**Kick-off: yellow fibre raceway run**

Datacentre installers need a covered duct that carries fibre patch cords above the racks and lets them down without sharp bends. This run has a side branch and three drops. The branch and one drop end open, one drop stays enclosed on its way down, and one feeds two flexible conduits.

**Targets**
- Volume: 10,000 runs a year.
- Capacity: 600 cords of 2 mm, filling at most a quarter of the clear section.
- Bend radius: 30 mm or more wherever cords turn.
- Cords arrive with connectors fitted, so they are laid in and never threaded.
- Run length: 1,900 mm at most. Away from branch and drops, the level run stays within 180 mm wide and 135 mm high.
- The enclosed drop and the conduits reach at least 300 mm below the run's floor.
- Mass: 4.5 kg at most, as it is hung from a ladder.
- Cords weigh up to 30 N a metre. Sag between hangers: 5 mm at most.
- A joint holds a 120 N pull.
- One person can exchange any outlet without tools and without moving its neighbours. No release needs more than 30 N from a finger.
- Covers come off by hand. Upright ones must not slide down.
- Indoors, 0 to 60 °C. Any plastics to UL 94 V-0. Yellow throughout.

**Must fit**
- Customers' hangers: pairs of M6 T-bolts 47 mm apart, heads 16 mm wide and 5 mm high. Hangers can stand 300 mm apart or more.
- Slit corrugated conduit: 42.5 mm over the crests, 38.5 mm in the valleys, 4.8 mm pitch.

Installers must be able to cut straight lengths to suit a site.

This is a mid-priced product: cost matters, but quick installation sells it. We are a plastics firm with moulding, extrusion, machining and a toolroom. Regular suppliers cover sheet metal, castings, wire and strip parts, fasteners, blown and thermoformed plastics, and coatings.

**Design reasoning**

**What the brief loads and limits**

1. **Cords are light; snags are not.** At 30 N a metre, a 1.67 m run carries 50 N. The hard case is the 120 N pull on a joint. I rate joints at 150 N, a quarter more.

2. **The section is 100 x 100 mm.** 600 cords of 2 mm fill 600 x 3.14 = 1,885 mm², so a quarter fill needs 7,540 mm² clear. The narrowest place along the run is inside a coupler, with about 8,700 mm², or 690 cords. A 90 mm duct with the same walls would leave about 6,900 mm², or 550 cords.

3. **Plastic, not sheet steel.** In 0.8 mm steel, channel and cover are about 413 mm of developed width. That is 0.413 x 0.0008 x 7,850 = 2.6 kg a metre, or 4.3 kg for the level run alone. Drops and joints would break the 4.5 kg limit.

**Straight lengths that can be cut anywhere**

4. **Channels and their covers are extruded rigid PVC.** Moulding would need a tool for each length and give installers nothing to cut. One channel die serves all four lengths: 170, 102, 143 and 262 mm. Walls are 2.5 mm.

5. **T-slots are part of the section.** Two lie under the floor, 47 mm apart, and one on each side. The mouth is 7 mm for the M6 bolt, and the inside is 16.6 mm wide and 6.2 mm deep for its head. A hanger under each level channel gives spans of 371 to 391 mm.

6. **Walls lean out 1.5 degrees.** The moulded fittings need draft, so the channels share their lean and the ends match.

**Turning cords without a sharp edge**

7. **Tee, downspouts and trumpets are moulded in ABS V0.** Cords turn on a radius of at least 52 mm in the tee. In the downspout they meet 35 mm at the corners and 40 mm over the floor, and on the trumpet's lip 49 mm.

8. **The drop is offset to the front.** Centred under the run, it would take the whole floor from cords that go on to the next drop. Its back therefore stands 3 mm behind the run's centreline, which leaves a curved floor over the back half. The drop is open to the front, so cords with connectors are laid in.

9. **The conduit adapter splits through the conduits' axes.** Closed collars would force threading. Here two slit polypropylene conduits lie in half sockets, and a cover adds the other halves. Three ribs sit in the valleys of each. A 36 mm throat hides the cut end of the 36.7 mm bore, and a 30 mm radius leads into it.

**A joint that holds yet lets go by finger**

10. **Separate couplers carry the locks.** A sawn channel has no moulded latch, so the lock belongs in the coupler. Screws need a tool. A friction sleeve would need 150 / 0.3 = 500 N of lasting squeeze, which plastic loses by creep.

11. **A coupler stays on its fitting.** A barb on each fitting wall snaps behind the coupler's inner cheek, so no loose part comes away with an outlet. Each end engages 15 mm.

12. **Two levers hold each duct.** Each has a 4.4 mm pawl that stands in a 6 mm hole in the channel's lower side rail, or behind a lug on a moulded outlet. At 150 N a pawl carries 75 N. Bearing on the 2.2 mm rail is 75 / (4.4 x 2.2) = 8 MPa. Shear toward the duct's end is 75 / (2 x 5.5 x 2.2) = 3 MPa.

13. **The spring passes centre.** A stainless strip spring pushes the lever shut, then holds it open beyond 25 degrees of its 40-degree swing. Both hands are then free to draw the outlet. At about 12 N on a 3.9 mm arm, a finger 10 mm from the pivot needs about 5 N.

**Covers that stay up on a vertical duct**

14. **Straight covers are 1.6 mm strips.** Their 0.6 mm hooks slope both ways, so they snap on and pull off. Two 0.8 mm inner flanges press on the walls to keep an upright cover from sliding, though creep will ease their grip.

15. **Fitting covers are moulded, 2.2 mm thick, with short barbs.** Slots above the barbs on the tee and downspout covers let the mould form them without lifters.

**Making 10,000 runs**

- Channels and straight covers: extruded as bars and parted on a router, which also drills the catch holes. This asks for one constant section and square ends.
- Tee, downspouts and their covers: injection moulded. Slides form the tee's three open ends, the downspout's ends and lugs, and the skirts of the downspout cover's apron. Shut-off edges lean 3 degrees.
- Trumpet, adapter and adapter cover: moulded along the duct's axis, with slides for lugs and half sockets. The adapter's funnel is cored from below to keep walls near 1.8 mm.
- Couplers: opposed cores and four slides, with draft both ways from the central web. Nine have ribs and three have gussets.
- Levers: ABS V0, hollow underneath, with two slides for the pivot holes.
- Conduits: extruded, blown into corrugated moulds, cut and slit.
- Springs: sheared from slit strip, formed on a multi-slide and lacquered yellow.
- Rivets: cold headed, knurled and lacquered yellow.
- Bought parts: only the rack ties, which must be yellow, V-0 and open by hand. Hangers and T-bolts are the customer's.

**Assembly**

1. In each of the 24 locks, hang the spring on the upper rivet, push the lever up against it and drive the lower rivet.
2. Snap the couplers onto the tee and downspouts.
3. On site, hang the first channel, then push on tee, link, downspout and so on to the last channel.
4. Push in the trumpets, drop channel and adapter until both pawls click.
5. Lay in the conduits and tie the drops to the racks.
6. Lay the cords and snap on the covers.

**Check against the brief**

The model that follows has none of the changes named below: its adapter throats still stand 45 mm apart, its free ends have no mouths and its couplers no second catch, and its drops stand 371 mm apart.

| Target | Verdict |
|---|---|
| 600 cords | Met along the run: about 690 at the couplers. The conduit drop's two throats take only about 160, and the conduits' bore allows hardly more, so the buyer must still say whether that is enough there |
| 30 mm bends | Met on the moulded turns, 30 mm at the tightest. Missed at the adapter's dividing wall (1.5 mm edge) and deck edge (2 mm), and at the cut free ends of the run, drop channel and conduits. Before release the throats must stand 36 + 2 x 30 = 96 mm apart, not 45, for 30 mm rounds between and about them, so the adapter outgrows the duct. Free ends also need clip-on mouths with 30 mm lips, open on top at the run's ends and split at the drop channel and conduits, so that cords are still laid in. The wider adapter's shape and the mouths' grip on a sawn end are still to be worked out. Lips all round would make the run's ends 96 + 2 x 30 = 156 mm high, so no cord may turn up there |
| Laid in, not threaded | Met: all ducts, fittings and couplers are open along one side, the conduits are slit and the adapter splits |
| Length 1,900 mm | Met: 1,667 mm, or 1,667 + 2 x 30 = 1,727 mm with the end mouths |
| 180 x 135 mm | Met: 166 mm wide with tabs open, 120 mm high, or 100 - 2.5 + 30 = 128 mm at the end mouths |
| 300 mm reach | Met: duct 335 mm, conduits 342 mm |
| 4.5 kg | To be weighed; estimate 3.9 kg, to which second catches, wider adapter and end lips will add |
| 5 mm sag at 30 N a metre | To be tested; joint clearances give about 0.65 mm |
| 120 N pull | To be tested |
| Outlet exchange | Met for trumpets, and for the drop channel and adapter if their rack ties open by hand |
| 30 N release | To be tested; about 5 N unloaded, estimate 18 N under a hanging drop |
| Covers by hand, no sliding | To be tested, upright covers after long warmth; if they creep down, they need a stop. Fitting covers' barbs have flat tops, so skirts must be pulled out 0.8 mm; if fingers can't, the barbs need slopes like the strips' |
| 0 to 60 °C, V-0 | To be tested on moulded and extruded samples. At 0.07 mm a metre and degree, the run grows 1.667 x 0.07 x 60 = 7 mm, yet ducts butt in the couplers; gaps or sliding hangers are to be worked out |
| Yellow | Met: coloured resin in all plastic parts, and yellow lacquer on springs and rivets, as bare or blackened metal would miss it. The lacquer is 0.015 mm thick, so a spring's eye keeps 0.1 - 4 x 0.015 = 0.04 mm of play on its rivet |
| T-bolts and conduit | Met: 16 x 5 mm heads in 16.6 x 6.2 mm slots, 47 mm apart; sockets leave 0.25 mm round the conduit |
| Cutting on site | Met; a cut end needs its two holes drilled |
| Cost | Not costed |

**Trade-offs and open points**

- 150 N is a short-time rating with little margin. ABS may yield locally at the barbs and at sharp corners. That stays open until the pull test; if they give, barbs must be deeper and corners rounded.
- A free drop bears only about 25 N sideways at its foot by estimate, hence the ties.
- Nothing holds an outlet once its second tab is lifted, so it must be in hand first. Over people's heads that isn't enough: before release the couplers need a second catch that carries the outlet until it is pulled by hand, with a grip still to be worked out and tested.
- Until adapter and free ends are changed, cords must be sorted before the adapter into a bundle for each throat, so that none crosses the dividing wall or bears on the deck edge, and must pass the free ends of the run, drop channel and conduits straight.
- Drops stand 371 mm apart. To match racks 600 mm wide, two links must each grow by 229 mm. The run would then be 1,667 + 2 x 229 = 2,125 mm long, beyond the 1,900 mm allowed, so that takes the buyer's word.

design.py (build123d, millimetres) builds the pieces and their assembly, and ends with product, the parts list, where each made piece names the folder of its shop programs. Its other words: bodies: what moves as one, the first standing still; joins: how the copies of a body hold; joints: a tree, each at 0 in the pose drawn; after: joints that move first; holds_by: the pair that keeps a setting, or hand, or load; stops: copies that meet at the end of a range; springs: their two ends; order: each copy with the way it comes from, and how far; show: about six seconds of the product at work; stands: false if it is held, hung or bolted down; mounted: what a wall, door or bench holds; comes_out: pulls right out; bends: pressed aside as the other moves; carries: the load of its use; yearly: how many are made in a year; spec: the ratings, loads, sizes and flows of such a product; tools: tool points with their payload. Part 1 of 2:

FILE: design.py
"""Yellow fibre raceway: a covered run with a tee, three downspouts and their outlets."""
from functools import cache
from math import atan2, cos, dist, radians, sin, sqrt, tan

from build123d import *


# Duct section, the same at every port: x along the duct, y across, z up from the floor's underside
BASE, HEIGHT, WALL, CORNER = 100, 100, 2.5, 8
FLARE = 1.5  # degrees that the walls lean out
DRAFT = 0.5  # degrees on the upright faces of the mouldings
SHUT_OFF = 3  # degrees on the edges along which a mould's halves shut on each other
WALL_TOP, BEAD_OUT, BEAD_UNDER = 91, 1.5, 89.3  # the bead that a cover hooks under
LEDGE_Z, LEDGE_OUT, LEDGE_HIGH = 83, 1.5, 2
RAIL_Z, RAIL_FACE, RAIL_WIDE, RAIL_WALL, SLOT_MOUTH = 60, 60, 21, 2.2, 7
FOOT_Y = 23.5  # the two T-slots under the floor
CATCH_D, CATCH_Y, CATCH_AT = 6, 54.6, 8.5  # a hole through the lower rail at each coupled end, for a lock's pawl
LUG_THICK = 3  # a moulded outlet has a lug in place of that rail
SNAP_HIGH, SNAP_Z, SNAP_LAND, SNAP_RAMP = 0.95, 55, 1, 5.5  # barbs that keep a coupler on its fitting

# Covers
COVER_HALF, COVER_WALL, COVER_CHAMFER, SKIRT_Z = 56.5, 2.2, 8.5, 86
BARB, BARB_PLAY, BARB_LAND, BARB_LONG, BEAD_SEAT = 0.8, 0.2, 0.5, 11, 2.5  # hooks under the bead and seat on it
STRIP_WALL = 1.6  # a straight cover is a thin strip that springs open over the beads
HOOK, HOOK_RAMP, HOOK_LEAD = 0.6, 0.8, 1  # its hooks slope both ways, so that it pulls off by hand
FLANGE_WALL, FLANGE_Z, FLANGE_LEAN, FLANGE_LEAD, PINCH = 0.8, 84.5, 3.5, 2.4, 0.6  # soft inner flanges keep it from sliding along
APRON_LUG, APRON_LUG_LONG, APRON_LUG_X, APRON_LUG_AT, APRON_LUG_LEAD = 2, 10, 56.6, 89.2, 0.5  # holds a downspout cover's foot
SLOT_LONG, SLOT_WIDE, SLOT_Y, SLOT_FROM_END = 12.8, 4, 53, 24.5  # above the barbs of a fitting's cover
SEAM = 1.5

# The run, between cover seams
FIRST_LONG, TEE_LONG, LINK_LONG, SPOUT_LONG, LAST_LONG, DROP_LONG = 188, 205, 138, 233, 161, 280
SPOUTS = 3
TEE_R = 50
SPOUT_R, BELL_R, APRON_R = 33, 38, 38  # corner in plan, floor into the drop, cover over the drop
DROP_BACK, DROP_Z, BRANCH_HALF = 3, -55, 53.5
TRUMPET_NECK, TRUMPET_R, LIP_R = 20, 47, 8

# Tube adapter, for slit corrugated conduit of 42.5 mm
ADAPTER_LONG, TUBE_APART, TUBE_Z = 41, 45, 35
FUNNEL_INSET, FUNNEL_WALL, FUNNEL_R, THROAT_D, MOUTH_R = 5, 1.8, 30, 36, 2  # bell mouths over the tubes' cut ends
DIVIDER_WIDE, DIVIDER_R, POCKET_LONG, POCKET_DEEP = 5.2, 1.5, 9, 14  # a rounded, cored wall between them
SOCKET_RIBS, PARTING_PLAY = 3, 0.1  # each tube lies between two ribbed half sockets
TUBE_D, VALLEY_D, TUBE_WALL, TUBE_PITCH, CREST, FLANK = 42.5, 38.5, 0.9, 4.8, 1.9, 0.7
TUBE_RIBS, SLIT = 55, 0.8

# Coupler
COUPLER_LONG, COUPLER_AT = 32, 17  # its middle lies so far beyond a fitting's cover
PLAY, FITTING_PLAY, GUIDE_PLAY = 0.25, 0.1, 0.15  # outside a duct's end, outside a fitting's, and inside both
WEB, GUIDE_TOP, GUIDE_TIP, GUIDE_RAMP = 2, 81, 1.1, 3.5  # web and inner guide
GUIDE_EDGE, GUIDE_LEAD, GUIDE_SWEEP = 0.6, 0.35, 6  # the guide's edge slants back, and gathers walls that toe in
LEAD, LEAD_ANGLE = 0.7, 25  # bevels at each mouth: a lead-in for the duct, and a ramp for the cords
RIB_OUT, RIB_UNDER, RIB_THICK, RIB_END, GUSSET_Z = 11.5, 16, 4, 35, (22, 38)
RAIL_PLAY, HOOD_UNDER, HOOD_R = 0.7, 20, 4

# Lock, drawn as it sits on the +y wall: y from the duct's middle, z from the middle of its T-slot
LOCK_WALL, LOCK_FACE, LOCK_TOP, LOCK_UNDER, LOCK_R, LOCK_CHIN = 2.5, 80, 18.5, 16.5, 12, 5
SIGHT_WIDE, SIGHT_Z, BAR_UNDER, DIMPLE_D, DIMPLE_DEEP = 22, (4.5, 12.5), 2.5, 5, 0.6
SILL_Y, SILL_Z, STOP_Y, STOP_WIDE = 54.6, -22.5, (60.9, 63.2), 3  # room for the pawl, and ribs that stop the lever both ways
PIN_D, PIN_HOLE, PIVOT_HOLE, PIN_Y, PIN_Z = 2.5, 2.6, 2.7, 68, 13  # the upper rivet carries the spring, the lower one the lever
HEAD_D, HEAD_HIGH, KNURL_D, KNURL_LONG, POINT = 4.5, 0.8, 2.68, 3.5, 0.5  # drive rivet
TAB_WALL, TAB_TOP, TAB_UNDER, TAB_BEVEL = 2.5, 4.7, 22, 1.5
PLATE, PAWL_D, PAWL_HIGH, PAWL_PLAY, PAWL_LAND = 3, 4.4, 3.2, 0.75, 0.7  # the lever's walls and pawls
PAWL_LEAN = 15  # degrees by which a pawl's inner flank follows its arc about the pivot, so that it swings past the hole's rim
NOTCH_R, NOTCH_ANGLE, NOTCH_FLANKS, NOTCH_FLOOR, NOTCH_WALL = 7, 25, (57, -22), 0.6, 1.8  # the spring's seat, in degrees outward from upright
LEVER_PLAY, LEVER_SWING, HEEL_R = 0.3, 40, 1.5  # it passes centre at NOTCH_ANGLE
STRIP, SPRING_WIDE, SPRING_R, SPRING_BOW, SPRING_TIP, EYE_TURN, EYE_TAIL = 0.25, 10, 1.2, 5, 3.8, 240, 0.5  # grip spring
SPRING_FREE = 13  # degrees by which each of its two corners is more open when free

SPIGOT = COUPLER_AT - WEB / 2  # a fitting's plain end, beyond its cover
DUCT_AT = COUPLER_AT + WEB / 2  # where the next duct begins
CATCH_Z, DECK = RAIL_Z - RAIL_WIDE / 2, -RAIL_WIDE / 2 - RAIL_PLAY  # the rail's underside, and in the lock the lever's face below it
LOCK_INSIDE, RIB_TOP = COUPLER_LONG - 2 * RIB_THICK, RAIL_Z - LOCK_UNDER + 1
NOTCH = (PIN_Y + NOTCH_R * sin(radians(NOTCH_ANGLE)), NOTCH_R * cos(radians(NOTCH_ANGLE)) - PIN_Z)
SPRING_LONG, EYE_R = dist((PIN_Y, PIN_Z), NOTCH), (PIN_HOLE + STRIP) / 2
BEAD_Y = BASE / 2 + WALL_TOP * tan(radians(FLARE)) + BEAD_OUT
SOCKET_END = ADAPTER_LONG - WALL - BARB_PLAY
TUBE_TOP = SOCKET_END - SOCKET_RIBS * TUBE_PITCH - (TUBE_PITCH - CREST) / 2 + FLANK
RUN_Z = TUBE_TOP + TUBE_RIBS * TUBE_PITCH - DROP_Z
FAR = 150  # beyond the ends of any fitting


def slope(degrees):
    return tan(radians(degrees))


def side(z):
    """The outside of a duct's wall at height z."""
    return BASE / 2 + z * slope(FLARE)


def both_sides(half):
    """A symmetric outline from its +x half."""
    return [*half, *[(-x, y) for x, y in reversed(half)]]


def duct(grow, top):
    """The filled outline of the duct, grown outward."""
    with BuildSketch() as outline:
        Polygon(*both_sides([(side(-grow) + grow, -grow), (side(top) + grow, top)]), align=None)
        fillet(outline.vertices().group_by(Axis.Y)[0], CORNER + grow)
    return outline.sketch


def t_slot(root, face):
    """Two hooked rails that stand from x = root to x = face."""
    with BuildSketch() as rails:
        with Locations((root, 0)):
            Rectangle(face - root, RAIL_WIDE, align=(Align.MIN, Align.CENTER))
            fillet(rails.vertices().group_by(Axis.X)[-1], RAIL_WALL)
            Rectangle(face - root - RAIL_WALL, RAIL_WIDE - 2 * RAIL_WALL, align=(Align.MIN, Align.CENTER), mode=Mode.SUBTRACT)
            Rectangle(face - root, SLOT_MOUTH, align=(Align.MIN, Align.CENTER), mode=Mode.SUBTRACT)
    return rails.sketch


@cache
def channel_section():
    with BuildSketch() as section:
        add(duct(0, WALL_TOP))
        with Locations((0, BEAD_UNDER)):
            Rectangle(2 * BEAD_Y, WALL_TOP - BEAD_UNDER, align=(Align.CENTER, Align.MIN))
        with Locations((0, LEDGE_Z)):
            Rectangle(2 * (side(LEDGE_Z) + LEDGE_OUT), LEDGE_HIGH)
        with Locations((0, RAIL_Z)):
            add(t_slot(BASE / 2, RAIL_FACE))
        with Locations((FOOT_Y, 0)):
            add(t_slot(0, RAIL_FACE - side(RAIL_Z)), rotation=-90)
        mirror(about=Plane.YZ)
        add(duct(-WALL, HEIGHT), mode=Mode.SUBTRACT)
    return section.sketch


def cover_chamfer(inset):
    return COVER_CHAMFER - inset * (2 - sqrt(2))


def cover_outline(inset, under):
    """The filled outline of a cover, or of the room inside it."""
    half, top, edge = COVER_HALF - inset, HEIGHT - inset, cover_chamfer(inset)
    with BuildSketch() as outline:
        Polygon(*both_sides([(half, under), (half, top - edge), (half - edge, top)]), align=None)
    return outline.sketch


@cache
def cover_section():
    skirt, tip, hook = COVER_HALF - STRIP_WALL / 2, BEAD_Y - HOOK, BEAD_UNDER - HOOK_RAMP
    nose = side(FLANGE_Z) - WALL + PINCH - FLANGE_WALL / 2
    with BuildSketch() as section:
        add(cover_outline(0, SKIRT_Z))
        add(cover_outline(STRIP_WALL, 0), mode=Mode.SUBTRACT)
        Polygon((skirt, SKIRT_Z), (skirt, WALL_TOP), (BEAD_Y, WALL_TOP), (BEAD_Y, BEAD_UNDER), (tip, hook), (tip, hook - BARB_LAND),
                (tip + HOOK_LEAD, SKIRT_Z), align=None)
        with Locations((BEAD_Y - BARB, WALL_TOP)):  # seat on the bead
            Polygon((0, 0), (BEAD_SEAT, 0), (0, BEAD_SEAT), align=None)
        with BuildLine():  # inner flange, which leans on the wall and has a lead-in
            Polyline((nose - FLANGE_LEAD / 2, FLANGE_Z - FLANGE_LEAD), (nose, FLANGE_Z), (nose - FLANGE_LEAN, HEIGHT - STRIP_WALL))
            offset(amount=FLANGE_WALL / 2)
        make_face()
        mirror(about=Plane.YZ)
    return section.sketch


def straight(section, length):
    with BuildPart() as piece:
        with BuildSketch(Plane.YZ):
            add(section)
        extrude(amount=length)
    return piece.part


def catch_holes(length, ends=1):
    return [(x, s * CATCH_Y, CATCH_Z) for x in (CATCH_AT, length - CATCH_AT)[:ends] for s in (1, -1)]


def channel(length, ends=1):
    """A length of channel, drilled for the locks at one end or both."""
    with BuildPart() as piece:
        add(straight(channel_section(), length))
        with Locations(*catch_holes(length, ends)):
            Cylinder(CATCH_D / 2, 3 * RAIL_WALL, mode=Mode.SUBTRACT)
    return piece.part


def make_first_channel():
    return channel(FIRST_LONG - DUCT_AT)


def make_link_channel():
    return channel(LINK_LONG - 2 * DUCT_AT, ends=2)


def make_last_channel():
    return channel(LAST_LONG - DUCT_AT)


def make_drop_channel():
    return channel(DROP_LONG - DUCT_AT)


def make_first_cover():
    return straight(cover_section(), FIRST_LONG - SEAM)


def make_link_cover():
    return straight(cover_section(), LINK_LONG - 2 * SEAM)


def make_last_cover():
    return straight(cover_section(), LAST_LONG - SEAM)


def make_drop_cover():
    return straight(cover_section(), DROP_LONG - SEAM)


def level_ports(long, *turns):
    """A port lies on the floor's underside at the end of a fitting's cover; its x points away from the fitting."""
    return [Rot(0, 0, turn) * Pos(long / 2, 0) for turn in turns]


def drop_port():
    return Plane((0, DROP_BACK, DROP_Z), x_dir=(0, 0, -1), z_dir=(0, -1, 0)).location


def port_barbs():
    """A barb up each wall of a port, which snaps behind the coupler's inner cheek."""
    ramp = SNAP_LAND + SNAP_RAMP
    with BuildPart() as barbs:
        with BuildSketch(Plane.XY.offset(SNAP_Z)):
            with Locations((COUPLER_AT - LOCK_INSIDE / 2 + FITTING_PLAY, side(SNAP_Z))):
                Polygon((0, -WALL / 2), (ramp, -WALL / 2), (ramp, 0), (SNAP_LAND, SNAP_HIGH), (0, SNAP_HIGH), align=None)
        extrude(amount=(WALL_TOP - SNAP_Z) / cos(radians(FLARE)), dir=(0, slope(FLARE), 1))
        mirror(about=Plane.XZ)
    return barbs.part


def outlet_lugs():
    """A lug on each wall of an outlet's end, for the locks' pawls."""
    long = CATCH_AT - CATCH_D / 2
    with BuildPart() as lugs:
        with BuildSketch(Plane.XZ.offset(WALL / 2 - side(CATCH_Z))):
            with Locations((0, CATCH_Z)):
                Rectangle(long, LUG_THICK, align=(Align.MIN, Align.MIN))
        extrude(amount=side(CATCH_Z) - WALL / 2 - RAIL_FACE, taper=DRAFT)
        mirror(about=Plane.XZ)
    return lugs.part


def tee_plan(half, radius):
    """A T of that half width with round inside corners; the branch points to -y."""
    with BuildSketch() as plan:
        Polygon(*both_sides([(half, -FAR), (half, -half), (FAR, -half), (FAR, half)]), align=None)
        fillet([v for v in plan.vertices() if abs(v.X) < BASE and abs(v.Y) < BASE], radius)
    return plan.sketch


def along_walls(edges):
    """Of a T's edges, those that don't cross one of its three ends."""
    return [e for e in edges if max(abs(e.center().X), abs(e.center().Y)) < FAR - 10]


def square_ends(reach, z, depth, taper=DRAFT):
    """What is left of a fitting between its ends, which draw in from height z."""
    with BuildPart() as block:
        with BuildSketch(Plane.XY.offset(z)):
            Rectangle(2 * reach, 2 * reach)
        extrude(amount=depth, taper=taper)
    return block.part


def cover_ends(long):
    """The same for a cover that is so long on top."""
    return square_ends(long / 2 + (HEIGHT - DROP_Z) * slope(SHUT_OFF), DROP_Z, 2 * FAR, SHUT_OFF)


@cache
def tee_block(grow, top):
    """The tee's filled shape, grown outward."""
    with BuildPart() as block:
        with BuildSketch(Plane.XY.offset(top)):
            add(tee_plan(side(top) + grow, TEE_R - grow - side(top) + side(WALL_TOP)))
        extrude(amount=-top - grow, taper=FLARE)
        fillet(along_walls(block.edges().group_by(Axis.Z)[0]), CORNER + grow)
    return block.part


def tee_ends():
    return square_ends(TEE_LONG / 2 + SPIGOT, WALL_TOP, -FAR)


def make_tee():
    with BuildPart() as tee:
        add(tee_block(0, WALL_TOP))
        with BuildSketch(Plane.XY.offset(BEAD_UNDER)):
            add(tee_plan(BEAD_Y, TEE_R - BEAD_OUT))
            Rectangle(TEE_LONG, TEE_LONG, mode=Mode.INTERSECT)
        extrude(amount=WALL_TOP - BEAD_UNDER)
        add(tee_block(-WALL, HEIGHT), mode=Mode.SUBTRACT)
        add(tee_ends(), mode=Mode.INTERSECT)
        with Locations(*level_ports(TEE_LONG, 180, 0, -90)):
            add(port_barbs())
    return tee.part


def barb():
    """The hook inside a moulded cover's skirt, with its lead-in."""
    skirt, root, tip, top = COVER_HALF - COVER_WALL, COVER_HALF - COVER_WALL / 2, BEAD_Y - BARB, BEAD_UNDER - BARB_PLAY
    with BuildPart() as hook:
        with BuildSketch(Plane.YZ):
            Polygon((skirt, SKIRT_Z), (root, SKIRT_Z), (root, top), (tip, top), (tip, top - BARB_LAND), align=None)
        extrude(amount=BARB_LONG / 2, both=True)
    return hook.part


def barb_slot():
    """The slot through which the mould forms a barb."""
    with BuildPart() as slot:
        with BuildSketch(Plane.XY.offset(HEIGHT)):
            with Locations((0, SLOT_Y)):
                Rectangle(SLOT_LONG, SLOT_WIDE)
        extrude(amount=BEAD_UNDER - BARB_PLAY - HEIGHT, taper=SHUT_OFF)
    return slot.part


def tee_barbs():
    centre, radius = side(WALL_TOP) + TEE_R, TEE_R + side(WALL_TOP)
    corners = [Pos(s * centre, -centre) * Rot(0, 0, 180 + s * 45) * Pos(0, -radius) for s in (1, -1)]
    return corners + [Pos(s * (TEE_LONG / 2 - SLOT_FROM_END), 0) for s in (1, -1)]


@cache
def tee_cover_block(inset):
    with BuildPart() as block:
        with BuildSketch(Plane.XY.offset(SKIRT_Z)):
            add(tee_plan(COVER_HALF - inset, TEE_R + side(WALL_TOP) - COVER_HALF + inset))
        extrude(amount=HEIGHT - inset - SKIRT_Z, taper=DRAFT)
        chamfer(along_walls(block.edges().group_by(Axis.Z)[-1]), cover_chamfer(inset) - (HEIGHT - SKIRT_Z) * slope(DRAFT))
    return block.part


def cover_room(block):
    """The room inside a fitting's cover, rounded along both edges of its chamfers."""
    with BuildPart() as room:
        add(block(COVER_WALL))
        top = [e for e in along_walls(room.edges().filter_by(Plane.XY)) if e.center().Z > SKIRT_Z + 1]
        fillet([e for e in top if e.center().Y > 0 or abs(e.center().X) > BASE], COVER_WALL / 2)
    return room.part


def make_tee_cover():
    with BuildPart() as cover:
        add(tee_cover_block(0))
        add(cover_room(tee_cover_block), mode=Mode.SUBTRACT)
        add(cover_ends(TEE_LONG), mode=Mode.INTERSECT)
        with Locations(*tee_barbs()):
            add(barb())
            add(barb_slot(), mode=Mode.SUBTRACT)
    return cover.part


def drop_plane(z):
    """Across the drop, which lies on its back: the duct's height points to -y."""
    return Plane((0, DROP_BACK, z), x_dir=(1, 0, 0), z_dir=(0, 0, -1))


@cache
def apron(inset):
    """All that lies so far inside the downspout cover's top, bend and front."""
    front, top = DROP_BACK - HEIGHT + inset, HEIGHT - inset
    with BuildPart() as block:
        with BuildSketch(Plane.YZ) as outline:
            Polygon((FAR, -FAR), (FAR, top), *[(front + (z - DROP_Z) * slope(DRAFT), z) for z in (top, -FAR)], align=None)
            fillet(outline.vertices().group_by(Axis.Y)[-1].sort_by(Axis.X)[0], APRON_R - inset)
        extrude(amount=2 * FAR, both=True)
    return block.part


@cache
def spout_block(grow):
    """The downspout's filled shape, grown outward: a T in plan over a bell mouth."""
    low, front = DROP_Z - SPIGOT, DROP_BACK - WALL_TOP - WALL
    with BuildPart() as walls:
        with BuildSketch(Plane.YZ):
            Polygon(*both_sides([(side(z) + grow, z) for z in (low, HEIGHT)]), align=None)
        extrude(amount=FAR, both=True)
        with BuildSketch(Plane.XZ):
            Polygon(*both_sides([(BRANCH_HALF + grow + z * slope(DRAFT), z) for z in (low, HEIGHT)]), align=None)
        extrude(amount=FAR)
        corners = [e for e in walls.edges() if abs(e.center().Z) < BASE / 2 and 0 < -e.center().Y < BASE and abs(e.center().X) < BASE]
        fillet(corners, SPOUT_R - grow)
    with BuildPart() as bell:
        with BuildSketch(drop_plane(-grow)):
            add(duct(grow + (-grow - low) * slope(DRAFT), FAR))
        extrude(amount=-grow - low, taper=DRAFT)
        with Locations((0, 0, -grow)):
            Box(4 * FAR, 4 * FAR, FAR, align=(Align.CENTER, Align.CENTER, Align.MIN))
        fillet(along_walls(e for e in bell.edges() if abs(e.center().Z + grow) < 0.01), BELL_R - grow)
    with BuildPart() as block:
        add(walls.part)
        add(bell.part, mode=Mode.INTERSECT)
        split(bisect_by=Plane.XZ.offset(-front), keep=Keep.BOTTOM)
        floor = [e for e in block.edges().filter_by(Axis.X) if abs(e.center().Z + grow) < 0.01]
        fillet([e for e in floor if abs(abs(e.center().Y) - side(-grow) - grow) < 0.01], CORNER + grow)
    return block.part


def spout_ends():
    return square_ends(SPOUT_LONG / 2 + SPIGOT, WALL_TOP, -2 * FAR)


def apron_lugs(play=0):
    """A tapered lug on each wall of the drop or, with play, the groove in the cover's skirt that comes down over it.."""
    root = side(WALL_TOP) - WALL / 2
    with BuildPart() as lugs:
        with BuildSketch(Plane.XY.offset(DROP_Z)):
            with Locations((root, DROP_BACK - APRON_LUG_AT)):
                Rectangle(APRON_LUG_X + play - root, APRON_LUG + 2 * play, align=(Align.MIN, Align.CENTER))
        extrude(amount=APRON_LUG_LONG + 4 * play, taper=FLARE)
        chamfer(lugs.edges().group_by(Axis.Z)[-1], APRON_LUG_LEAD)
        mirror(about=Plane.YZ)
    return lugs.part


def make_downspout():
    with BuildPart() as spout:
        add(spout_block(0))
        with BuildSketch(Plane.XY.offset(BEAD_UNDER)):
            Rectangle(SPOUT_LONG, 2 * BEAD_Y)
        extrude(amount=HEIGHT - BEAD_UNDER)
        add(spout_block(-WALL), mode=Mode.SUBTRACT)
        add(apron_lugs())
        with Locations(*level_ports(SPOUT_LONG, 180, 0), drop_port()):
            add(port_barbs())
        add(apron(HEIGHT - WALL_TOP), mode=Mode.INTERSECT)
        add(spout_ends(), mode=Mode.INTERSECT)
    return spout.part


def spout_barbs():
    return [Rot(0, 0, turn) * Pos(s * (SPOUT_LONG / 2 - SLOT_FROM_END), 0) for turn in (0, 180) for s in (1, -1)]

@cache
def spout_cover_block(inset):
    spread = (SKIRT_Z - DROP_Z) * slope(DRAFT)  # the apron widens downward
    with BuildPart() as block:
        with BuildSketch(Plane.XY.offset(DROP_Z)):
            add(tee_plan(COVER_HALF - inset + spread, SPOUT_R + inset - spread))
        extrude(amount=2 * FAR, taper=DRAFT)
        add(apron(inset), mode=Mode.INTERSECT)
        top = [e for e in along_walls(block.edges().filter_by(Axis.X)) if e.center().Z > SKIRT_Z]
        chamfer([e for e in top if e.center().Y > 0 or abs(e.center().X) > BASE], cover_chamfer(inset) - (HEIGHT - SKIRT_Z) * slope(DRAFT))
    return block.part


def make_downspout_cover():
    with BuildPart() as cover:
        add(spout_cover_block(0))
        add(cover_room(spout_cover_block), mode=Mode.SUBTRACT)
        add(apron_lugs(BARB_PLAY), mode=Mode.SUBTRACT)
        add(apron(HEIGHT - SKIRT_Z), mode=Mode.SUBTRACT)
        add(cover_ends(SPOUT_LONG), mode=Mode.INTERSECT)
        with Locations(*spout_barbs()):
            add(barb())
            add(barb_slot(), mode=Mode.SUBTRACT)
    return cover.part


@cache
def bell_block(grow):
    """The trumpet's filled shape, grown outward: a neck that rolls out into a flat lip."""
    face = TRUMPET_NECK + TRUMPET_R - grow
    with BuildPart() as block:
        with BuildSketch(Plane.YZ.offset(face)):
            add(duct(grow + face * slope(DRAFT), FAR))
        extrude(amount=-face, taper=DRAFT)
        with Locations((face, 0, 0)):
            Box(FAR, 3 * FAR, 3 * FAR, align=(Align.MIN, Align.CENTER, Align.CENTER))
        throat = [e for e in block.edges() if abs(e.center().X - face) < 0.01 and max(abs(e.center().Y), abs(e.center().Z)) < BASE]
        fillet(throat, TRUMPET_R - grow)
    return block.part

def make_trumpet():
    with BuildPart() as trumpet:
        with BuildSketch(Plane.YZ.offset(FAR / 2)) as rim:
            add(duct(TRUMPET_R + 1, WALL_TOP + FAR / 2 * slope(DRAFT)))
            fillet(rim.vertices().group_by(Axis.Y)[-1], LIP_R)
        extrude(amount=-FAR / 2, taper=DRAFT)
        add(bell_block(0), mode=Mode.INTERSECT)
        add(bell_block(-WALL), mode=Mode.SUBTRACT)
        add(outlet_lugs())
    return trumpet.part


def tube_seats():
    return [Pos(0, s * TUBE_APART / 2, TUBE_Z) for s in (1, -1)]


def corrugations(inset, ribs):
    """(x, radius) along a tube's surface, from the middle of a valley to the middle of a valley."""
    crest, valley = TUBE_D / 2 - inset, VALLEY_D / 2 - inset
    half = CREST / 2 - inset * tan(atan2(crest - valley, FLANK) / 2)
    rib = [(-half - FLANK, valley), (-half, crest), (half, crest), (half + FLANK, valley)]
    return [(0, valley), *[((k + 0.5) * TUBE_PITCH + x, r) for k in range(ribs) for x, r in rib], (ribs * TUBE_PITCH, valley)]


def make_corrugated_tube():
    with BuildPart() as tube:
        with BuildSketch():
            Polygon(*corrugations(TUBE_WALL, TUBE_RIBS), *reversed(corrugations(0, TUBE_RIBS)), align=None)
        revolve(axis=Axis.X)
        Box(TUBE_RIBS * TUBE_PITCH, SLIT, TUBE_D, align=(Align.MIN, Align.CENTER, Align.MIN), mode=Mode.SUBTRACT)  # cords go in through the slit
    return tube.part


def funnel_block(inset, start, end, taper=DRAFT):
    """The outline of the adapter's funnel, which stands inside the coupler's inner guide and reaches the front wall."""
    with BuildPart() as block:
        with BuildSketch(Plane.YZ.offset(start)):
            add(duct(-FUNNEL_INSET - inset, HEIGHT))
            add(cover_outline(max(inset, FUNNEL_WALL / 2), -1), mode=Mode.INTERSECT)
        extrude(amount=end - start, taper=taper)
    return block.part


def bell_mouth(wall):
    """The room in one bell mouth, or that with a wall round it and round its socket."""
    throat, centre = TUBE_TOP - PLAY, THROAT_D / 2 + FUNNEL_R
    socket = TUBE_D / 2 + PLAY + wall
    with BuildPart() as bell:
        with BuildSketch() as profile:
            Rectangle(throat, centre, align=(Align.MIN, Align.MIN))
            with Locations((throat, centre)):
                Circle(FUNNEL_R - wall, mode=Mode.SUBTRACT)
            if wall:
                Polygon((0, 0), (ADAPTER_LONG, 0), (ADAPTER_LONG, socket - throat * slope(DRAFT)), (0, socket + throat * slope(DRAFT)), align=None)
            else:
                Rectangle(SEAM, centre, align=(Align.MIN, Align.MIN))
                fillet(min(profile.vertices(), key=lambda v: dist((v.X, v.Y), (SEAM, THROAT_D / 2))), MOUTH_R)
        revolve(axis=Axis.X)
    return bell.part


def tube_socket():
    """The room for a tube's end: a shoulder above it, and a rib in each of its first valleys."""
    ribs = [(TUBE_TOP + x, r) for x, r in corrugations(-PLAY, SOCKET_RIBS + 1)[1:]]
    with BuildPart() as socket:
        with BuildSketch():
            Polygon((TUBE_TOP - PLAY, 0), (ribs[-1][0], 0), *reversed(ribs), (TUBE_TOP - PLAY, ribs[0][1]), align=None)
        revolve(axis=Axis.X)
    return socket.part


def funnel_hollow(wall, radius=0):
    """What is cored out of the funnel from below, with walls of that thickness, and corners of that radius in the cover's half."""
    with BuildPart() as hollow:
        add(funnel_block(wall, ADAPTER_LONG, SEAM + wall))
        with Locations(*tube_seats()):
            add(bell_mouth(wall), mode=Mode.SUBTRACT)
        if radius:  # half as much round the sockets, where the walls are thick already
            bell_top = TUBE_Z + FUNNEL_R
            for low, high, r in ((bell_top, HEIGHT, radius), (TUBE_Z, bell_top, radius / 2)):
                fillet([e for e in hollow.edges() if low < e.center().Z < high and e.center().X < SOCKET_END], r)
    return hollow.part


def divider_pocket():
    """Cores out the wall between the two throats, from the funnel's split."""
    with BuildPart() as pocket:
        with BuildSketch(Plane.XY.offset(TUBE_Z)):
            wide, floor = TUBE_APART - THROAT_D - 2 * FUNNEL_WALL, TUBE_TOP - PLAY - FUNNEL_WALL
            Polygon((floor - POCKET_LONG, FUNNEL_WALL / 2), (floor - POCKET_LONG, -FUNNEL_WALL / 2), (floor, -wide / 2), (floor, wide / 2), align=None)
        extrude(amount=POCKET_DEEP, both=True, taper=DRAFT)
    return pocket.part


@cache
def funnel():
    """A deck with two bell mouths and two sockets. The adapter has its back half, and the adapter's cover its front half.."""
    with BuildPart() as mouths:
        with Locations(*tube_seats()):
            add(bell_mouth(0))
        add(funnel_block(FUNNEL_WALL, 0, TUBE_TOP), mode=Mode.INTERSECT)
        with BuildSketch() as divider:
            with Locations((2 * SEAM, 0)):
                Trapezoid(DIVIDER_WIDE, TUBE_TOP - 2 * SEAM, 90 - 2 * FLARE, rotation=90, align=(Align.CENTER, Align.MAX))
            fillet(divider.vertices().group_by(Axis.X)[0], DIVIDER_R)
        extrude(amount=HEIGHT, mode=Mode.SUBTRACT)
    with BuildPart() as whole:
        add(funnel_block(0, SOCKET_END, SEAM))
        add([funnel_hollow(FUNNEL_WALL, FUNNEL_WALL / 2), mouths.part, divider_pocket()], mode=Mode.SUBTRACT)
        with Locations(*tube_seats()):
            add(tube_socket(), mode=Mode.SUBTRACT)
    return whole.part


def make_tube_adapter():
    deep = ADAPTER_LONG - DUCT_AT
    spread, underside = deep * slope(DRAFT), Plane.YZ.offset(ADAPTER_LONG)
    with BuildPart() as adapter:
        add(funnel())
        with BuildSketch(underside):  # the funnel's foot
            add(duct(-FUNNEL_INSET, HEIGHT))
            add(duct(-FUNNEL_INSET - FUNNEL_WALL, HEIGHT), mode=Mode.SUBTRACT)
        extrude(amount=SOCKET_END - ADAPTER_LONG)
        split(bisect_by=Plane.XY.offset(TUBE_Z), keep=Keep.BOTTOM)
        with BuildSketch(underside):  # spigot
            add(duct(spread, WALL_TOP))
            add(duct(-WALL - spread, HEIGHT), mode=Mode.SUBTRACT)
        extrude(amount=-deep, taper=DRAFT)
        with BuildSketch(underside):  # ledge, on which the cover's half of the funnel stands
            add(duct(-WALL / 2, WALL_TOP - WALL))
            add(duct(-FUNNEL_INSET - FUNNEL_WALL, HEIGHT), mode=Mode.SUBTRACT)
        extrude(amount=-WALL)
        with BuildSketch(underside):  # beads for the cover's barbs
            with Locations((0, BEAD_UNDER)):
                Rectangle(2 * BEAD_Y, WALL_TOP - BEAD_UNDER, align=(Align.CENTER, Align.MIN))
            add(duct(-WALL / 2, HEIGHT), mode=Mode.SUBTRACT)
        extrude(amount=-BARB_LONG)
        with Locations((DUCT_AT, 0)):
            add(outlet_lugs())
    return adapter.part


def make_adapter_cover():
    with BuildPart() as cover:
        add(funnel())
        split(bisect_by=Plane.XY.offset(TUBE_Z + PARTING_PLAY))
        with BuildSketch(Plane.YZ.offset(ADAPTER_LONG)):  # front wall, in line with the other covers
            add(cover_outline(0, SKIRT_Z))
            add(cover_outline(COVER_WALL, 0), mode=Mode.SUBTRACT)
        extrude(amount=SEAM - ADAPTER_LONG, taper=DRAFT)
        eaves = [e for e in cover.edges() if e.center().Z > BEAD_UNDER and abs(e.center().Y) > BASE / 2 - FUNNEL_INSET]
        fillet([e for e in eaves if e.length > ADAPTER_LONG / 2 and e.is_interior], COVER_WALL / 2)  # under both chamfers
        add(funnel_hollow(FUNNEL_WALL, FUNNEL_WALL / 2), mode=Mode.SUBTRACT)
        with Locations(*[Pos(ADAPTER_LONG - BARB_LONG / 2, 0) * Rot(0, 0, turn) for turn in (0, 180)]):
            add(barb())
    return cover.part


def lock_seats():
    """A lock sits over the T-slot of each wall."""
    return [Rot(0, 0, turn) * Pos(0, 0, RAIL_Z) for turn in (0, 180)]


def lock_outline(inset, under):
    """The filled outline of a lock's housing, or of the room inside it."""
    face, top = LOCK_FACE - inset, LOCK_TOP - inset
    with BuildSketch() as outline:
        Polygon((BASE / 2, -under), (face + (top + under) * slope(DRAFT) * bool(inset), -under), (face, top), (BASE / 2, top), align=None)
        fillet(outline.vertices().group_by(Axis.Y)[-1].sort_by(Axis.X)[-1], LOCK_R - inset)
        if not inset:
            chamfer(outline.vertices().group_by(Axis.Y)[0].sort_by(Axis.X)[-1], LOCK_CHIN)
    return outline.sketch


def rib_pocket():
    """The room between a coupler's two ribs, which go on upward as the cheeks of its locks."""
    with BuildPart() as pocket:
        with BuildSketch(Plane.XY.offset(RAIL_Z - BASE)):
            Rectangle(LOCK_INSIDE + 2 * BASE * slope(DRAFT), 2 * BASE)
        extrude(amount=BASE + LOCK_TOP, taper=DRAFT)
    return pocket.part


@cache
def lock_room():
    """The room for lever and spring: open downward, and in front under the bar. A rib on each cheek stops the lever.."""
    back, front = STOP_Y
    with BuildPart() as room:
        with BuildSketch(Plane.YZ):
            add(lock_outline(LOCK_WALL, LOCK_UNDER + 1))
            with Locations((PIN_Y, -BAR_UNDER)):
                Rectangle(2 * (LOCK_FACE - PIN_Y), LOCK_UNDER, align=(Align.MIN, Align.MAX))
            Rectangle(2 * SILL_Y - 1, BASE, mode=Mode.SUBTRACT)
        extrude(amount=COUPLER_LONG, both=True)
        with BuildSketch(Plane.XY.offset(DECK)):
            with Locations(*[(s * LOCK_INSIDE / 2, (back + front) / 2) for s in (1, -1)]):
                Rectangle(2 * STOP_WIDE, front - back)
        extrude(amount=LOCK_TOP - DECK, taper=-DRAFT, mode=Mode.SUBTRACT)
        with BuildSketch(Plane.YZ):  # the ribs' feet clear the fillet at the lever's heel
            with Locations((front, DECK)):
                RegularPolygon(HEEL_R / 2, 4)
        extrude(amount=COUPLER_LONG, both=True)
        add(Pos(0, 0, -RAIL_Z) * rib_pocket(), mode=Mode.INTERSECT)
    return room.part


def sill_wedge():
    """Between sill and roof, which lean toward each other on the fitting's side, for the mould's shut-off.."""
    low, high, reach = RAIL_Z + SILL_Z, RAIL_Z + LOCK_TOP - LOCK_WALL, COUPLER_LONG
    lean = reach * slope(SHUT_OFF)
    with BuildPart() as wedge:
        with BuildSketch(Plane.XZ):
            with Locations((WEB, 0)):
                Polygon((-reach, low + lean), (reach, low - lean), (reach, high + lean), (-reach, high - lean), align=None)
        extrude(amount=BASE, both=True)
    return wedge.part


def sill_room():
    """Next to the walls, from the duct's mouth to the inner cheeks: room for the pawls and the fitting's barbs.."""
    with BuildPart() as room:
        with BuildSketch(Plane.YZ.offset(COUPLER_LONG / 2)):
            with Locations((0, RAIL_Z + SILL_Z)):
                Rectangle(2 * SILL_Y, LOCK_TOP - LOCK_WALL - SILL_Z, align=(Align.CENTER, Align.MIN))
        extrude(amount=-(COUPLER_LONG + LOCK_INSIDE) / 2, taper=DRAFT)
        add(sill_wedge(), mode=Mode.INTERSECT)
    return room.part


def sight_window():
    with BuildPart() as window:
        with BuildSketch(Plane.XZ.offset(-LOCK_FACE)):
            with Locations((0, SIGHT_Z[0])):
                Rectangle(SIGHT_WIDE, SIGHT_Z[1] - SIGHT_Z[0], align=(Align.CENTER, Align.MIN))
        extrude(amount=LOCK_R, taper=2 * DRAFT)
    return window.part


def inner_guide(sweep):
    """The web and the guide inside one mouth, ramped for the cords. Its edge is a land between two bevels, slanted by sweep.."""
    half = COUPLER_LONG / 2
    face = -WALL - GUIDE_PLAY - half * slope(DRAFT)
    edge = Plane((half, 0, -GUIDE_LEAD), x_dir=(0, 1, 0), z_dir=(1, 0, slope(sweep)))
    with BuildPart() as guide:
        with BuildSketch(Plane.YZ):
            add(duct(-WALL - GUIDE_PLAY, GUIDE_TOP))
        extrude(amount=half, taper=DRAFT)
        with BuildSketch(edge.offset(-COUPLER_LONG)):  # lead-in for the walls
            add(duct(face - GUIDE_LEAD + COUPLER_LONG * slope(LEAD_ANGLE), FAR))
        extrude(amount=COUPLER_LONG, taper=LEAD_ANGLE, mode=Mode.INTERSECT)
        with BuildSketch(Plane.YZ):  # web; beside the locks its edge stands back for the mould's shut-off
            add(duct(-LOCK_INSIDE / 2 * slope(SHUT_OFF), GUIDE_TOP))
            with Locations((0, GUIDE_TOP)):  # tied to the locks' roofs
                Rectangle(2 * (SILL_Y + WALL), GUIDE_TOP - RAIL_Z - LOCK_TOP + LOCK_WALL / 2, align=(Align.CENTER, Align.MAX))
        extrude(amount=WEB / 2)
        with BuildSketch(Plane.YZ.offset(half)):
            add(duct(face - GUIDE_TIP, HEIGHT))
        extrude(amount=-half, taper=GUIDE_RAMP, mode=Mode.SUBTRACT)
        with BuildSketch(edge):  # bevel for the cords
            add(duct(face - GUIDE_LEAD - GUIDE_EDGE, HEIGHT))
        extrude(amount=-RIB_THICK, taper=LEAD_ANGLE, mode=Mode.SUBTRACT)
    return guide.part


def half_band(rib, play):
    """The +x half of a coupler's outer guide, rib and lock housings, with that play round the end that it takes."""
    half, web, mouth = COUPLER_LONG / 2, WEB / 2, Plane.YZ.offset(COUPLER_LONG / 2)
    gap = play + (half - web) * slope(DRAFT)
    with BuildPart() as band:
        with BuildSketch(mouth.offset(-2 * RIB_THICK)):
            add(rib)
        extrude(amount=2 * RIB_THICK, taper=DRAFT)
        add(rib_pocket(), mode=Mode.SUBTRACT)
        with BuildSketch(Plane.YZ):
            with Locations((0, RAIL_Z)):
                add(lock_outline(0, LOCK_UNDER))
        extrude(amount=half, taper=DRAFT)
        with Locations(lock_seats()[0]):
            add([lock_room(), sight_window()], mode=Mode.SUBTRACT)
        with BuildSketch(mouth):  # rivet holes; those of the inner cheek go right through
            with Locations((PIN_Y, RAIL_Z + PIN_Z), (PIN_Y, RAIL_Z - PIN_Z)):
                Circle(PIN_HOLE / 2)
        extrude(amount=-half, mode=Mode.SUBTRACT)
        with BuildSketch(mouth):
            with Locations((PIN_Y, RAIL_Z)):
                Circle(DIMPLE_D / 2)
        extrude(amount=-DIMPLE_DEEP, mode=Mode.SUBTRACT)
        split(bisect_by=Plane.XZ, keep=Keep.BOTTOM)
        mirror(about=Plane.XZ)
        with BuildSketch(Plane.YZ):  # outer guide
            add(duct(PLAY + WALL + half * slope(DRAFT), RAIL_Z + SILL_Z + 1))
            add(duct(-WALL / 2, HEIGHT), mode=Mode.SUBTRACT)
        extrude(amount=half, taper=DRAFT)
        with BuildSketch(mouth):  # room for the duct's end
            add(duct(gap, HEIGHT))
        extrude(amount=web - half, taper=DRAFT, mode=Mode.SUBTRACT)
        with BuildSketch(mouth):  # lead-in
            add(duct(gap + LEAD, HEIGHT))
        extrude(amount=-RIB_THICK, taper=LEAD_ANGLE, mode=Mode.SUBTRACT)
    return band.part


def coupler(rib):
    """A band with that outline of rib at each mouth. Its -x half snaps onto a fitting and stays there; the locks hold the duct at +x."""
    half, web, mouth = COUPLER_LONG / 2, WEB / 2, Plane.YZ.offset(COUPLER_LONG / 2)
    tunnel, foot = RAIL_WIDE + 2 * RAIL_PLAY, HOOD_UNDER - WALL
    with BuildPart() as tunnels:  # for the four T-slots
        with BuildSketch(mouth) as openings:
            with Locations((FOOT_Y, 0), (-FOOT_Y, 0)):
                Rectangle(tunnel, 2 * foot)
            with Locations((0, RAIL_Z)):
                Rectangle(2 * (RAIL_FACE + RAIL_PLAY), tunnel)
            fillet(openings.vertices(), RAIL_WALL)
        extrude(amount=web - half, taper=DRAFT)
        fillet(tunnels.edges().group_by(Axis.X)[0], RAIL_PLAY)  # as much as the rails' ends leave room for
    with BuildPart() as band:
        add(half_band(rib, FITTING_PLAY))
        with BuildSketch(mouth):  # the fitting's barbs pass the roofs
            with Locations((0, RAIL_Z + LOCK_TOP - LOCK_WALL - 1)):
                Rectangle(2 * (side(WALL_TOP) + SNAP_HIGH + PLAY), LOCK_TOP, align=(Align.CENTER, Align.MIN))
        extrude(amount=web - half, taper=DRAFT, mode=Mode.SUBTRACT)
        mirror(about=Plane.YZ, mode=Mode.REPLACE)
        add(half_band(rib, PLAY))
        with BuildSketch(Plane.YZ.offset(-web)) as hoods:  # over the channel's foot rails
            with Locations((FOOT_Y, -WALL), (-FOOT_Y, -WALL)):
                Trapezoid(tunnel + 2 * WALL + 1, foot, 90 - FLARE, rotation=180, align=(Align.CENTER, Align.MIN))
            fillet(hoods.vertices().group_by(Axis.Y)[0], HOOD_R)
        extrude(amount=half + web, taper=DRAFT)
        inside = duct(WALL / 2, HEIGHT).face()
        outside = [e for e in band.edges() if e.center().Z < RAIL_Z + SILL_Z and not inside.is_inside((e.center().Y, e.center().Z))]
        fillet([e for e in outside if e.length > RIB_THICK and e.is_interior], WALL / 2)  # the roots of ribs and hoods
        add([tunnels.part, sill_room()], mode=Mode.SUBTRACT)
        add([inner_guide(GUIDE_SWEEP), inner_guide(0).mirror(Plane.YZ)])
    return band.part


def make_ribbed_coupler():
    with BuildSketch() as ribs:
        with Locations((0, RIB_OUT - RIB_UNDER)):
            add(duct(RIB_OUT, RIB_TOP + RIB_UNDER - RIB_OUT))
        Rectangle(2 * RIB_END, 2 * BASE, mode=Mode.SUBTRACT)
    return coupler(ribs.sketch)


def make_drop_coupler():
    foot, knee = GUSSET_Z
    with BuildSketch() as gussets:
        Polygon(*both_sides([(side(foot) + 1, foot), (side(knee) + RIB_OUT, knee), (side(knee) + RIB_OUT, RIB_TOP)]), align=None)
    return coupler(gussets.sketch)


def spring_line():
    """The middle of the grip spring's strip, from its eye round the origin to its tip on the x axis."""
    foot = SPRING_LONG - SPRING_TIP
    return [(EYE_R, 0), (EYE_R, SPRING_BOW), (foot, SPRING_BOW), (foot, 0), (SPRING_LONG, 0)]


def spring_seat():
    return Plane((0, PIN_Y, PIN_Z), x_dir=(0, NOTCH[0] - PIN_Y, NOTCH[1] - PIN_Z), z_dir=(-1, 0, 0)).location


def make_grip_spring():
    """A bow, squeezed between the upper rivet and the lever's notch: it holds the lever shut, or past centre open.."""
    with BuildPart() as spring:
        with BuildLine() as path:
            eye = CenterArc((0, 0), EYE_R, -EYE_TURN, EYE_TURN)
            Line(eye @ 0, eye @ 0 - (eye % 0) * EYE_TAIL)
            FilletPolyline(*spring_line(), radius=SPRING_R + STRIP / 2)
        with BuildSketch(Plane.YZ.offset(SPRING_LONG)):
            Rectangle(STRIP, SPRING_WIDE)
        sweep(path=path.line)
    return spring.part


def pawl():
    """A round pin with a square back, which stands in the rail's hole, and a ramp toward the mouth."""
    with BuildPart() as pin:
        Cylinder(PAWL_D / 2, PAWL_HIGH, align=(Align.CENTER, Align.CENTER, Align.MIN))
        with BuildSketch():
            Circle(PAWL_D / 2)
        extrude(amount=2 * PAWL_HIGH, dir=(0, slope(PAWL_LEAN), 1), mode=Mode.INTERSECT)
        split(bisect_by=Plane((PAWL_D / 2, 0, 0), z_dir=(PAWL_HIGH, 0, PAWL_D - PAWL_LAND)), keep=Keep.BOTTOM)
    return pin.part

def make_release_lever():
    """Lifting the tab draws the pawl down out of the rail. It has a pawl at each side, so that it suits either wall; one stands idle."""
    half, swing, roof = LOCK_INSIDE / 2 - LEVER_PLAY, radians(LEVER_SWING), NOTCH[1] - NOTCH_WALL
    nose, tab, draft = CATCH_Y - PAWL_D / 2 - LEVER_PLAY, LOCK_FACE - TAB_WALL, (TAB_UNDER - TAB_TOP) * slope(DRAFT)
    heel, horn = [(PIN_Y + ((z + PIN_Z) * sin(swing) - PIN_Y + STOP_Y[1]) / cos(swing), z) for z in (DECK, -TAB_TOP)]  # meets the stop when open
    back = tab - draft * (roof + LOCK_UNDER) / (TAB_UNDER - LOCK_UNDER)  # in line with the tab's inside
    with BuildPart() as hollow:
        with BuildSketch(Plane.YZ) as room:
            Polygon((nose, -TAB_UNDER), (tab + draft, -TAB_UNDER), (back, roof), (horn[0], roof), (heel[0] + 1, DECK - PLATE),
                    (nose, DECK - PLATE), align=None)
            fillet([v for v in room.vertices() if v.X > heel[0] and v.Y > -LOCK_UNDER], TAB_WALL)
        extrude(amount=half, both=True)
        with BuildSketch(Plane.XY.offset(-TAB_UNDER)):
            Rectangle(2 * (half - PLATE), 2 * BASE)
        extrude(amount=TAB_UNDER, taper=DRAFT, mode=Mode.INTERSECT)
        fillet([e for e in hollow.edges() if e.center().Z > -LOCK_UNDER + 1 and e.center().Y > nose + 1], PLATE / 2)
    with BuildPart() as lever:
        with BuildSketch(Plane.YZ) as outline:
            Polygon((nose, DECK), (nose, DECK - PLATE), (heel[0], -LOCK_UNDER), (tab, -LOCK_UNDER), (tab + draft, -TAB_UNDER),
                    (LOCK_FACE - draft, -TAB_UNDER), (LOCK_FACE, -TAB_TOP - TAB_BEVEL), (LOCK_FACE - TAB_BEVEL, -TAB_TOP), horn, heel, align=None)
            fillet(outline.vertices().sort_by_distance(heel)[0], HEEL_R)
            with Locations((PIN_Y, -PIN_Z)):
                Circle(PIVOT_HOLE / 2, mode=Mode.SUBTRACT)
        extrude(amount=half, both=True)
        add(hollow.part, mode=Mode.SUBTRACT)
        with BuildSketch(Plane.YZ):  # notch for the spring's tip
            with Locations(NOTCH):
                outer, inner = [(s * NOTCH_FLOOR / 2 + PLATE * slope(flank), PLATE) for s, flank in zip((1, -1), NOTCH_FLANKS)]
                Polygon((-NOTCH_FLOOR / 2, 0), (NOTCH_FLOOR / 2, 0), outer, inner, align=None)
        extrude(amount=SPRING_WIDE / 2 + LEVER_PLAY, both=True, mode=Mode.SUBTRACT)
        x = WEB / 2 + CATCH_AT - CATCH_D / 2 + PAWL_PLAY + PAWL_D / 2
        placed = Pos(x, CATCH_Y, DECK) * pawl()
        add([placed, placed.mirror(Plane.YZ)])
    return lever.part


def rivet_outline():
    """(radius, z) round a rivet, from the middle of its head to the middle of its point."""
    rim, bevel, end = HEAD_D / 2, HEAD_HIGH / 2, POINT - COUPLER_LONG
    head = [(0, HEAD_HIGH), (rim - bevel, HEAD_HIGH), (rim, bevel), (rim, 0)]
    return [*head, (KNURL_D / 2, 0), (KNURL_D / 2, -KNURL_LONG), (PIN_D / 2, -RIB_THICK), (PIN_D / 2, end + 2 * POINT), (PIN_D / 2 - POINT, end), (0, end)]


def make_rivet():
    """Driven in from the duct's side until its knurl bites in the cheek; it can be pushed out from the far end."""
    with BuildPart() as pin:
        with BuildSketch(Plane.XZ):
            Polygon(*rivet_outline(), align=None)
        revolve(axis=Axis.Z)
    return pin.part


# Places
tee_place = Pos(FIRST_LONG + TEE_LONG / 2, 0, RUN_Z)
spout_places = [tee_place * Pos((TEE_LONG - SPOUT_LONG) / 2 + k * (LINK_LONG + SPOUT_LONG), 0) for k in range(1, SPOUTS + 1)]
fittings = [(tee_place, TEE_LONG), *[(place, SPOUT_LONG) for place in spout_places]]

run_ports = [place * port for place, long in fittings for port in level_ports(long, 180, 0)]
branch_port = tee_place * level_ports(TEE_LONG, -90)[0]
drop_ports = [place * drop_port() for place in spout_places]
ports = [*run_ports, branch_port, *drop_ports]
first_port, link_ports, last_port = run_ports[0], run_ports[1:-1:2], run_ports[-1]
flare_port, duct_port, adapter_port = drop_ports
duct_end, cover_end, coupler_middle = Pos(DUCT_AT, 0), Pos(SEAM, 0), Pos(COUPLER_AT, 0)
locks = [port * coupler_middle * seat for port in ports for seat in lock_seats()]
rivet_seats = [Pos(COUPLER_AT + COUPLER_LONG / 2, s * PIN_Y, RAIL_Z + z) * Rot(0, 90, 0) for s in (1, -1) for z in (PIN_Z, -PIN_Z)]

if __name__ == "__main__":
    link, link_cover, spout, spout_cover = make_link_channel(), make_link_cover(), make_downspout(), make_downspout_cover()
    ribbed, plain, trumpet, tube = make_ribbed_coupler(), make_drop_coupler(), make_trumpet(), make_corrugated_tube()
    spring, lever, pin = make_grip_spring(), make_release_lever(), make_rivet()
    assembly = Compound(children=[
        first_port * duct_end * make_first_channel(),  # First channel-1
        *[port * duct_end * link for port in link_ports],  # Link channel
        last_port * duct_end * make_last_channel(),  # Last channel-1
        duct_port * duct_end * make_drop_channel(),  # Drop channel-1
        first_port * cover_end * make_first_cover(),  # First cover-1
        *[port * cover_end * link_cover for port in link_ports],  # Link cover
        last_port * cover_end * make_last_cover(),  # Last cover-1
        duct_port * cover_end * make_drop_cover(),  # Drop cover-1
        tee_place * make_tee(),  # Tee-1
        tee_place * make_tee_cover(),  # Tee cover-1
        *[place * spout for place in spout_places],  # Downspout
        *[place * spout_cover for place in spout_places],  # Downspout cover
        *[port * duct_end * trumpet for port in (branch_port, flare_port)],  # Trumpet
        adapter_port * make_tube_adapter(),  # Tube adapter-1
        adapter_port * make_adapter_cover(),  # Adapter cover-1
        *[adapter_port * seat * Pos(TUBE_TOP, 0) * tube for seat in tube_seats()],  # Corrugated tube
        *[port * coupler_middle * ribbed for port in (*run_ports, branch_port)],  # Ribbed coupler
        *[port * coupler_middle * plain for port in drop_ports],  # Drop coupler
        *[lock * spring_seat() * spring for lock in locks],  # Grip spring
        *[lock * lever for lock in locks],  # Release lever
        *[port * seat * pin for port in ports for seat in rivet_seats],  # Rivet
    ])


def point(place, *local):
    return list((place * Pos(*local)).position)


def way(place, *local):
    return [round(b - a, 6) for a, b in zip(place.position, point(place, *local))]


def numbered(name, count):
    return [f"{name}-{k + 1}" for k in range(count)]


def made(material, *names, finish="#fdd24f plastic", **more):
    return {name: {"folder": name.lower().replace(" ", "_"), "material": material, "finish": finish, **more} for name in names}


# For each port: its coupler, the fitting behind it and the duct in front of it
couplers = numbered("Ribbed coupler", len(run_ports) + 1) + numbered("Drop coupler", SPOUTS)
spouts, links = numbered("Downspout", SPOUTS), numbered("Link channel", SPOUTS)
behind = [*[name for name in ("Tee-1", *spouts) for _ in range(2)], "Tee-1", *spouts]
ahead = ["First channel-1", *[name for name in links for _ in range(2)], "Last channel-1",
         "Trumpet-1", "Trumpet-2", "Drop channel-1", "Tube adapter-1"]
tubes = numbered("Corrugated tube", 2)
outlets = {  # the free ends: port and copies
    "first end": (first_port, ["First channel-1"]),
    "last end": (last_port, ["Last channel-1"]),
    "trumpet": (branch_port, ["Trumpet-1"]),
    "flare": (flare_port, ["Trumpet-2"]),
    "drop": (duct_port, ["Drop channel-1", "Drop cover-1"]),
    "adapter": (adapter_port, ["Tube adapter-1", "Adapter cover-1", *tubes]),
}
strips = {  # the level straight covers: channel, its body and its port
    "First cover-1": ("First channel-1", "first end", first_port),
    **{cover: (link, "run", port) for cover, link, port in zip(numbered("Link cover", SPOUTS), links, link_ports)},
    "Last cover-1": ("Last channel-1", "last end", last_port),
}
lids = [("Tee cover-1", "Tee-1"), *zip(numbered("Downspout cover", SPOUTS), spouts)]
fronts = [("Drop cover-1", "Drop channel-1"), ("Adapter cover-1", "Tube adapter-1")]
lock_numbers = range(1, len(locks) + 1)
PULL, BENCH, DIP = 90, 40, PAWL_HIGH + 0.5


def locks_at(port):
    return [n for n in lock_numbers if port_of(n) == ports.index(port)]


def port_of(lock):
    return (lock - 1) // len(lock_seats())


def rivets_of(lock):
    return [f"Rivet-{2 * lock - 1}", f"Rivet-{2 * lock}"]


def tabs(port, angle):
    return {f"tab {n}": angle for n in locks_at(port)}


def put(copies, direction, travel=PULL):
    return {"put": copies, "from": direction, "travel": travel}


def coupler_group(port):
    """On the bench, each spring is hung on its upper rivet; the lever is pushed up against it and pinned by the lower one."""
    name, outward = couplers[ports.index(port)], way(port, 1, 0, 0)
    steps = [{"put": [name]}]
    for n in locks_at(port):
        lock, (upper, lower) = locks[n - 1], rivets_of(n)
        steps += [put([f"Grip spring-{n}"], way(lock, 0, 0, -1)), put([upper], outward, BENCH),
                  {"put": [f"Release lever-{n}"], "path": [way(lock, 0, 0, -DIP), way(lock, 0, BENCH, 0)]}, put([lower], outward, BENCH)]
    return {"group": name, "steps": steps}


def fitting_group(fitting):
    """A fitting with its couplers snapped on."""
    steps = [put([f"@{name}"], way(port, 1, 0, 0)) for name, port, host in zip(couplers, ports, behind) if host == fitting]
    return {"group": fitting, "steps": [{"put": [fitting]}, *steps]}


def pushed_in(*at):
    """The ducts at these ports go into their couplers; their ends turn the pawls down by the ramps."""
    pawls = {f"Release lever-{n}": way(port, 0, 0, -DIP) for port in at for n in locks_at(port)}
    return {**put([ahead[ports.index(port)] for port in at], way(at[0], 1, 0, 0)), "aside": pawls}


order = [*map(coupler_group, ports), *map(fitting_group, ["Tee-1", *spouts]), {"put": [ahead[0]]}]
for fitting, far_port in zip(["Tee-1", *spouts], run_ports[1::2]):
    order += [put([f"@{fitting}"], [1, 0, 0]), pushed_in(far_port)]
order += [pushed_in(branch_port), pushed_in(*drop_ports)]
order += [put([name], way(adapter_port, 0, 0, 1)) for name in tubes]
order += [put([lid], [0, 0, 1], 2 * PULL) for lid, _ in lids]
order += [put([cover], way(port, 0, 0, 1)) for cover, (_, _, port) in strips.items()]
order += [put([cover], way(duct_port, 0, 0, 1)) for cover, _ in fronts]

product = {
    "name": "Fibre raceway 100 x 100 with tee and three downspouts",
    "yearly": 10000,
    "pieces": {
        **made("PVC", "First channel", "Link channel", "Last channel", "Drop channel"),
        **made("PVC", "First cover", "Link cover", "Last cover", "Drop cover", flexible=True),
        **made("ABS V0", "Tee", "Tee cover", "Downspout", "Downspout cover", "Trumpet", "Tube adapter", "Adapter cover"),
        **made("ABS V0", "Ribbed coupler", "Drop coupler", "Release lever"),
        **made("PP V0", "Corrugated tube"),
        **made("stainless spring steel 301", "Grip spring", finish="#fdd24f paint", flexible=True),
        **made("cold-heading steel C10C", "Rivet", finish="#fdd24f paint"),
    },
    "bodies": {
        "run": links,
        **{name: copies for name, (_, copies) in outlets.items()},
        **{cover.lower(): [cover] for cover in strips},
        **{f"lever {n}": [f"Release lever-{n}"] for n in lock_numbers},
    },
    "joins": [
        *[[cover, piece, "snap"] for cover, piece in (*lids, *fronts)],
        *[[cover, piece, "snap"] for cover, (piece, _, _) in strips.items()],
        *[[name, fitting, "snap"] for name, fitting in zip(couplers, behind)],
        *[[pin, couplers[port_of(n)], "press"] for n in lock_numbers for pin in rivets_of(n)],
    ],
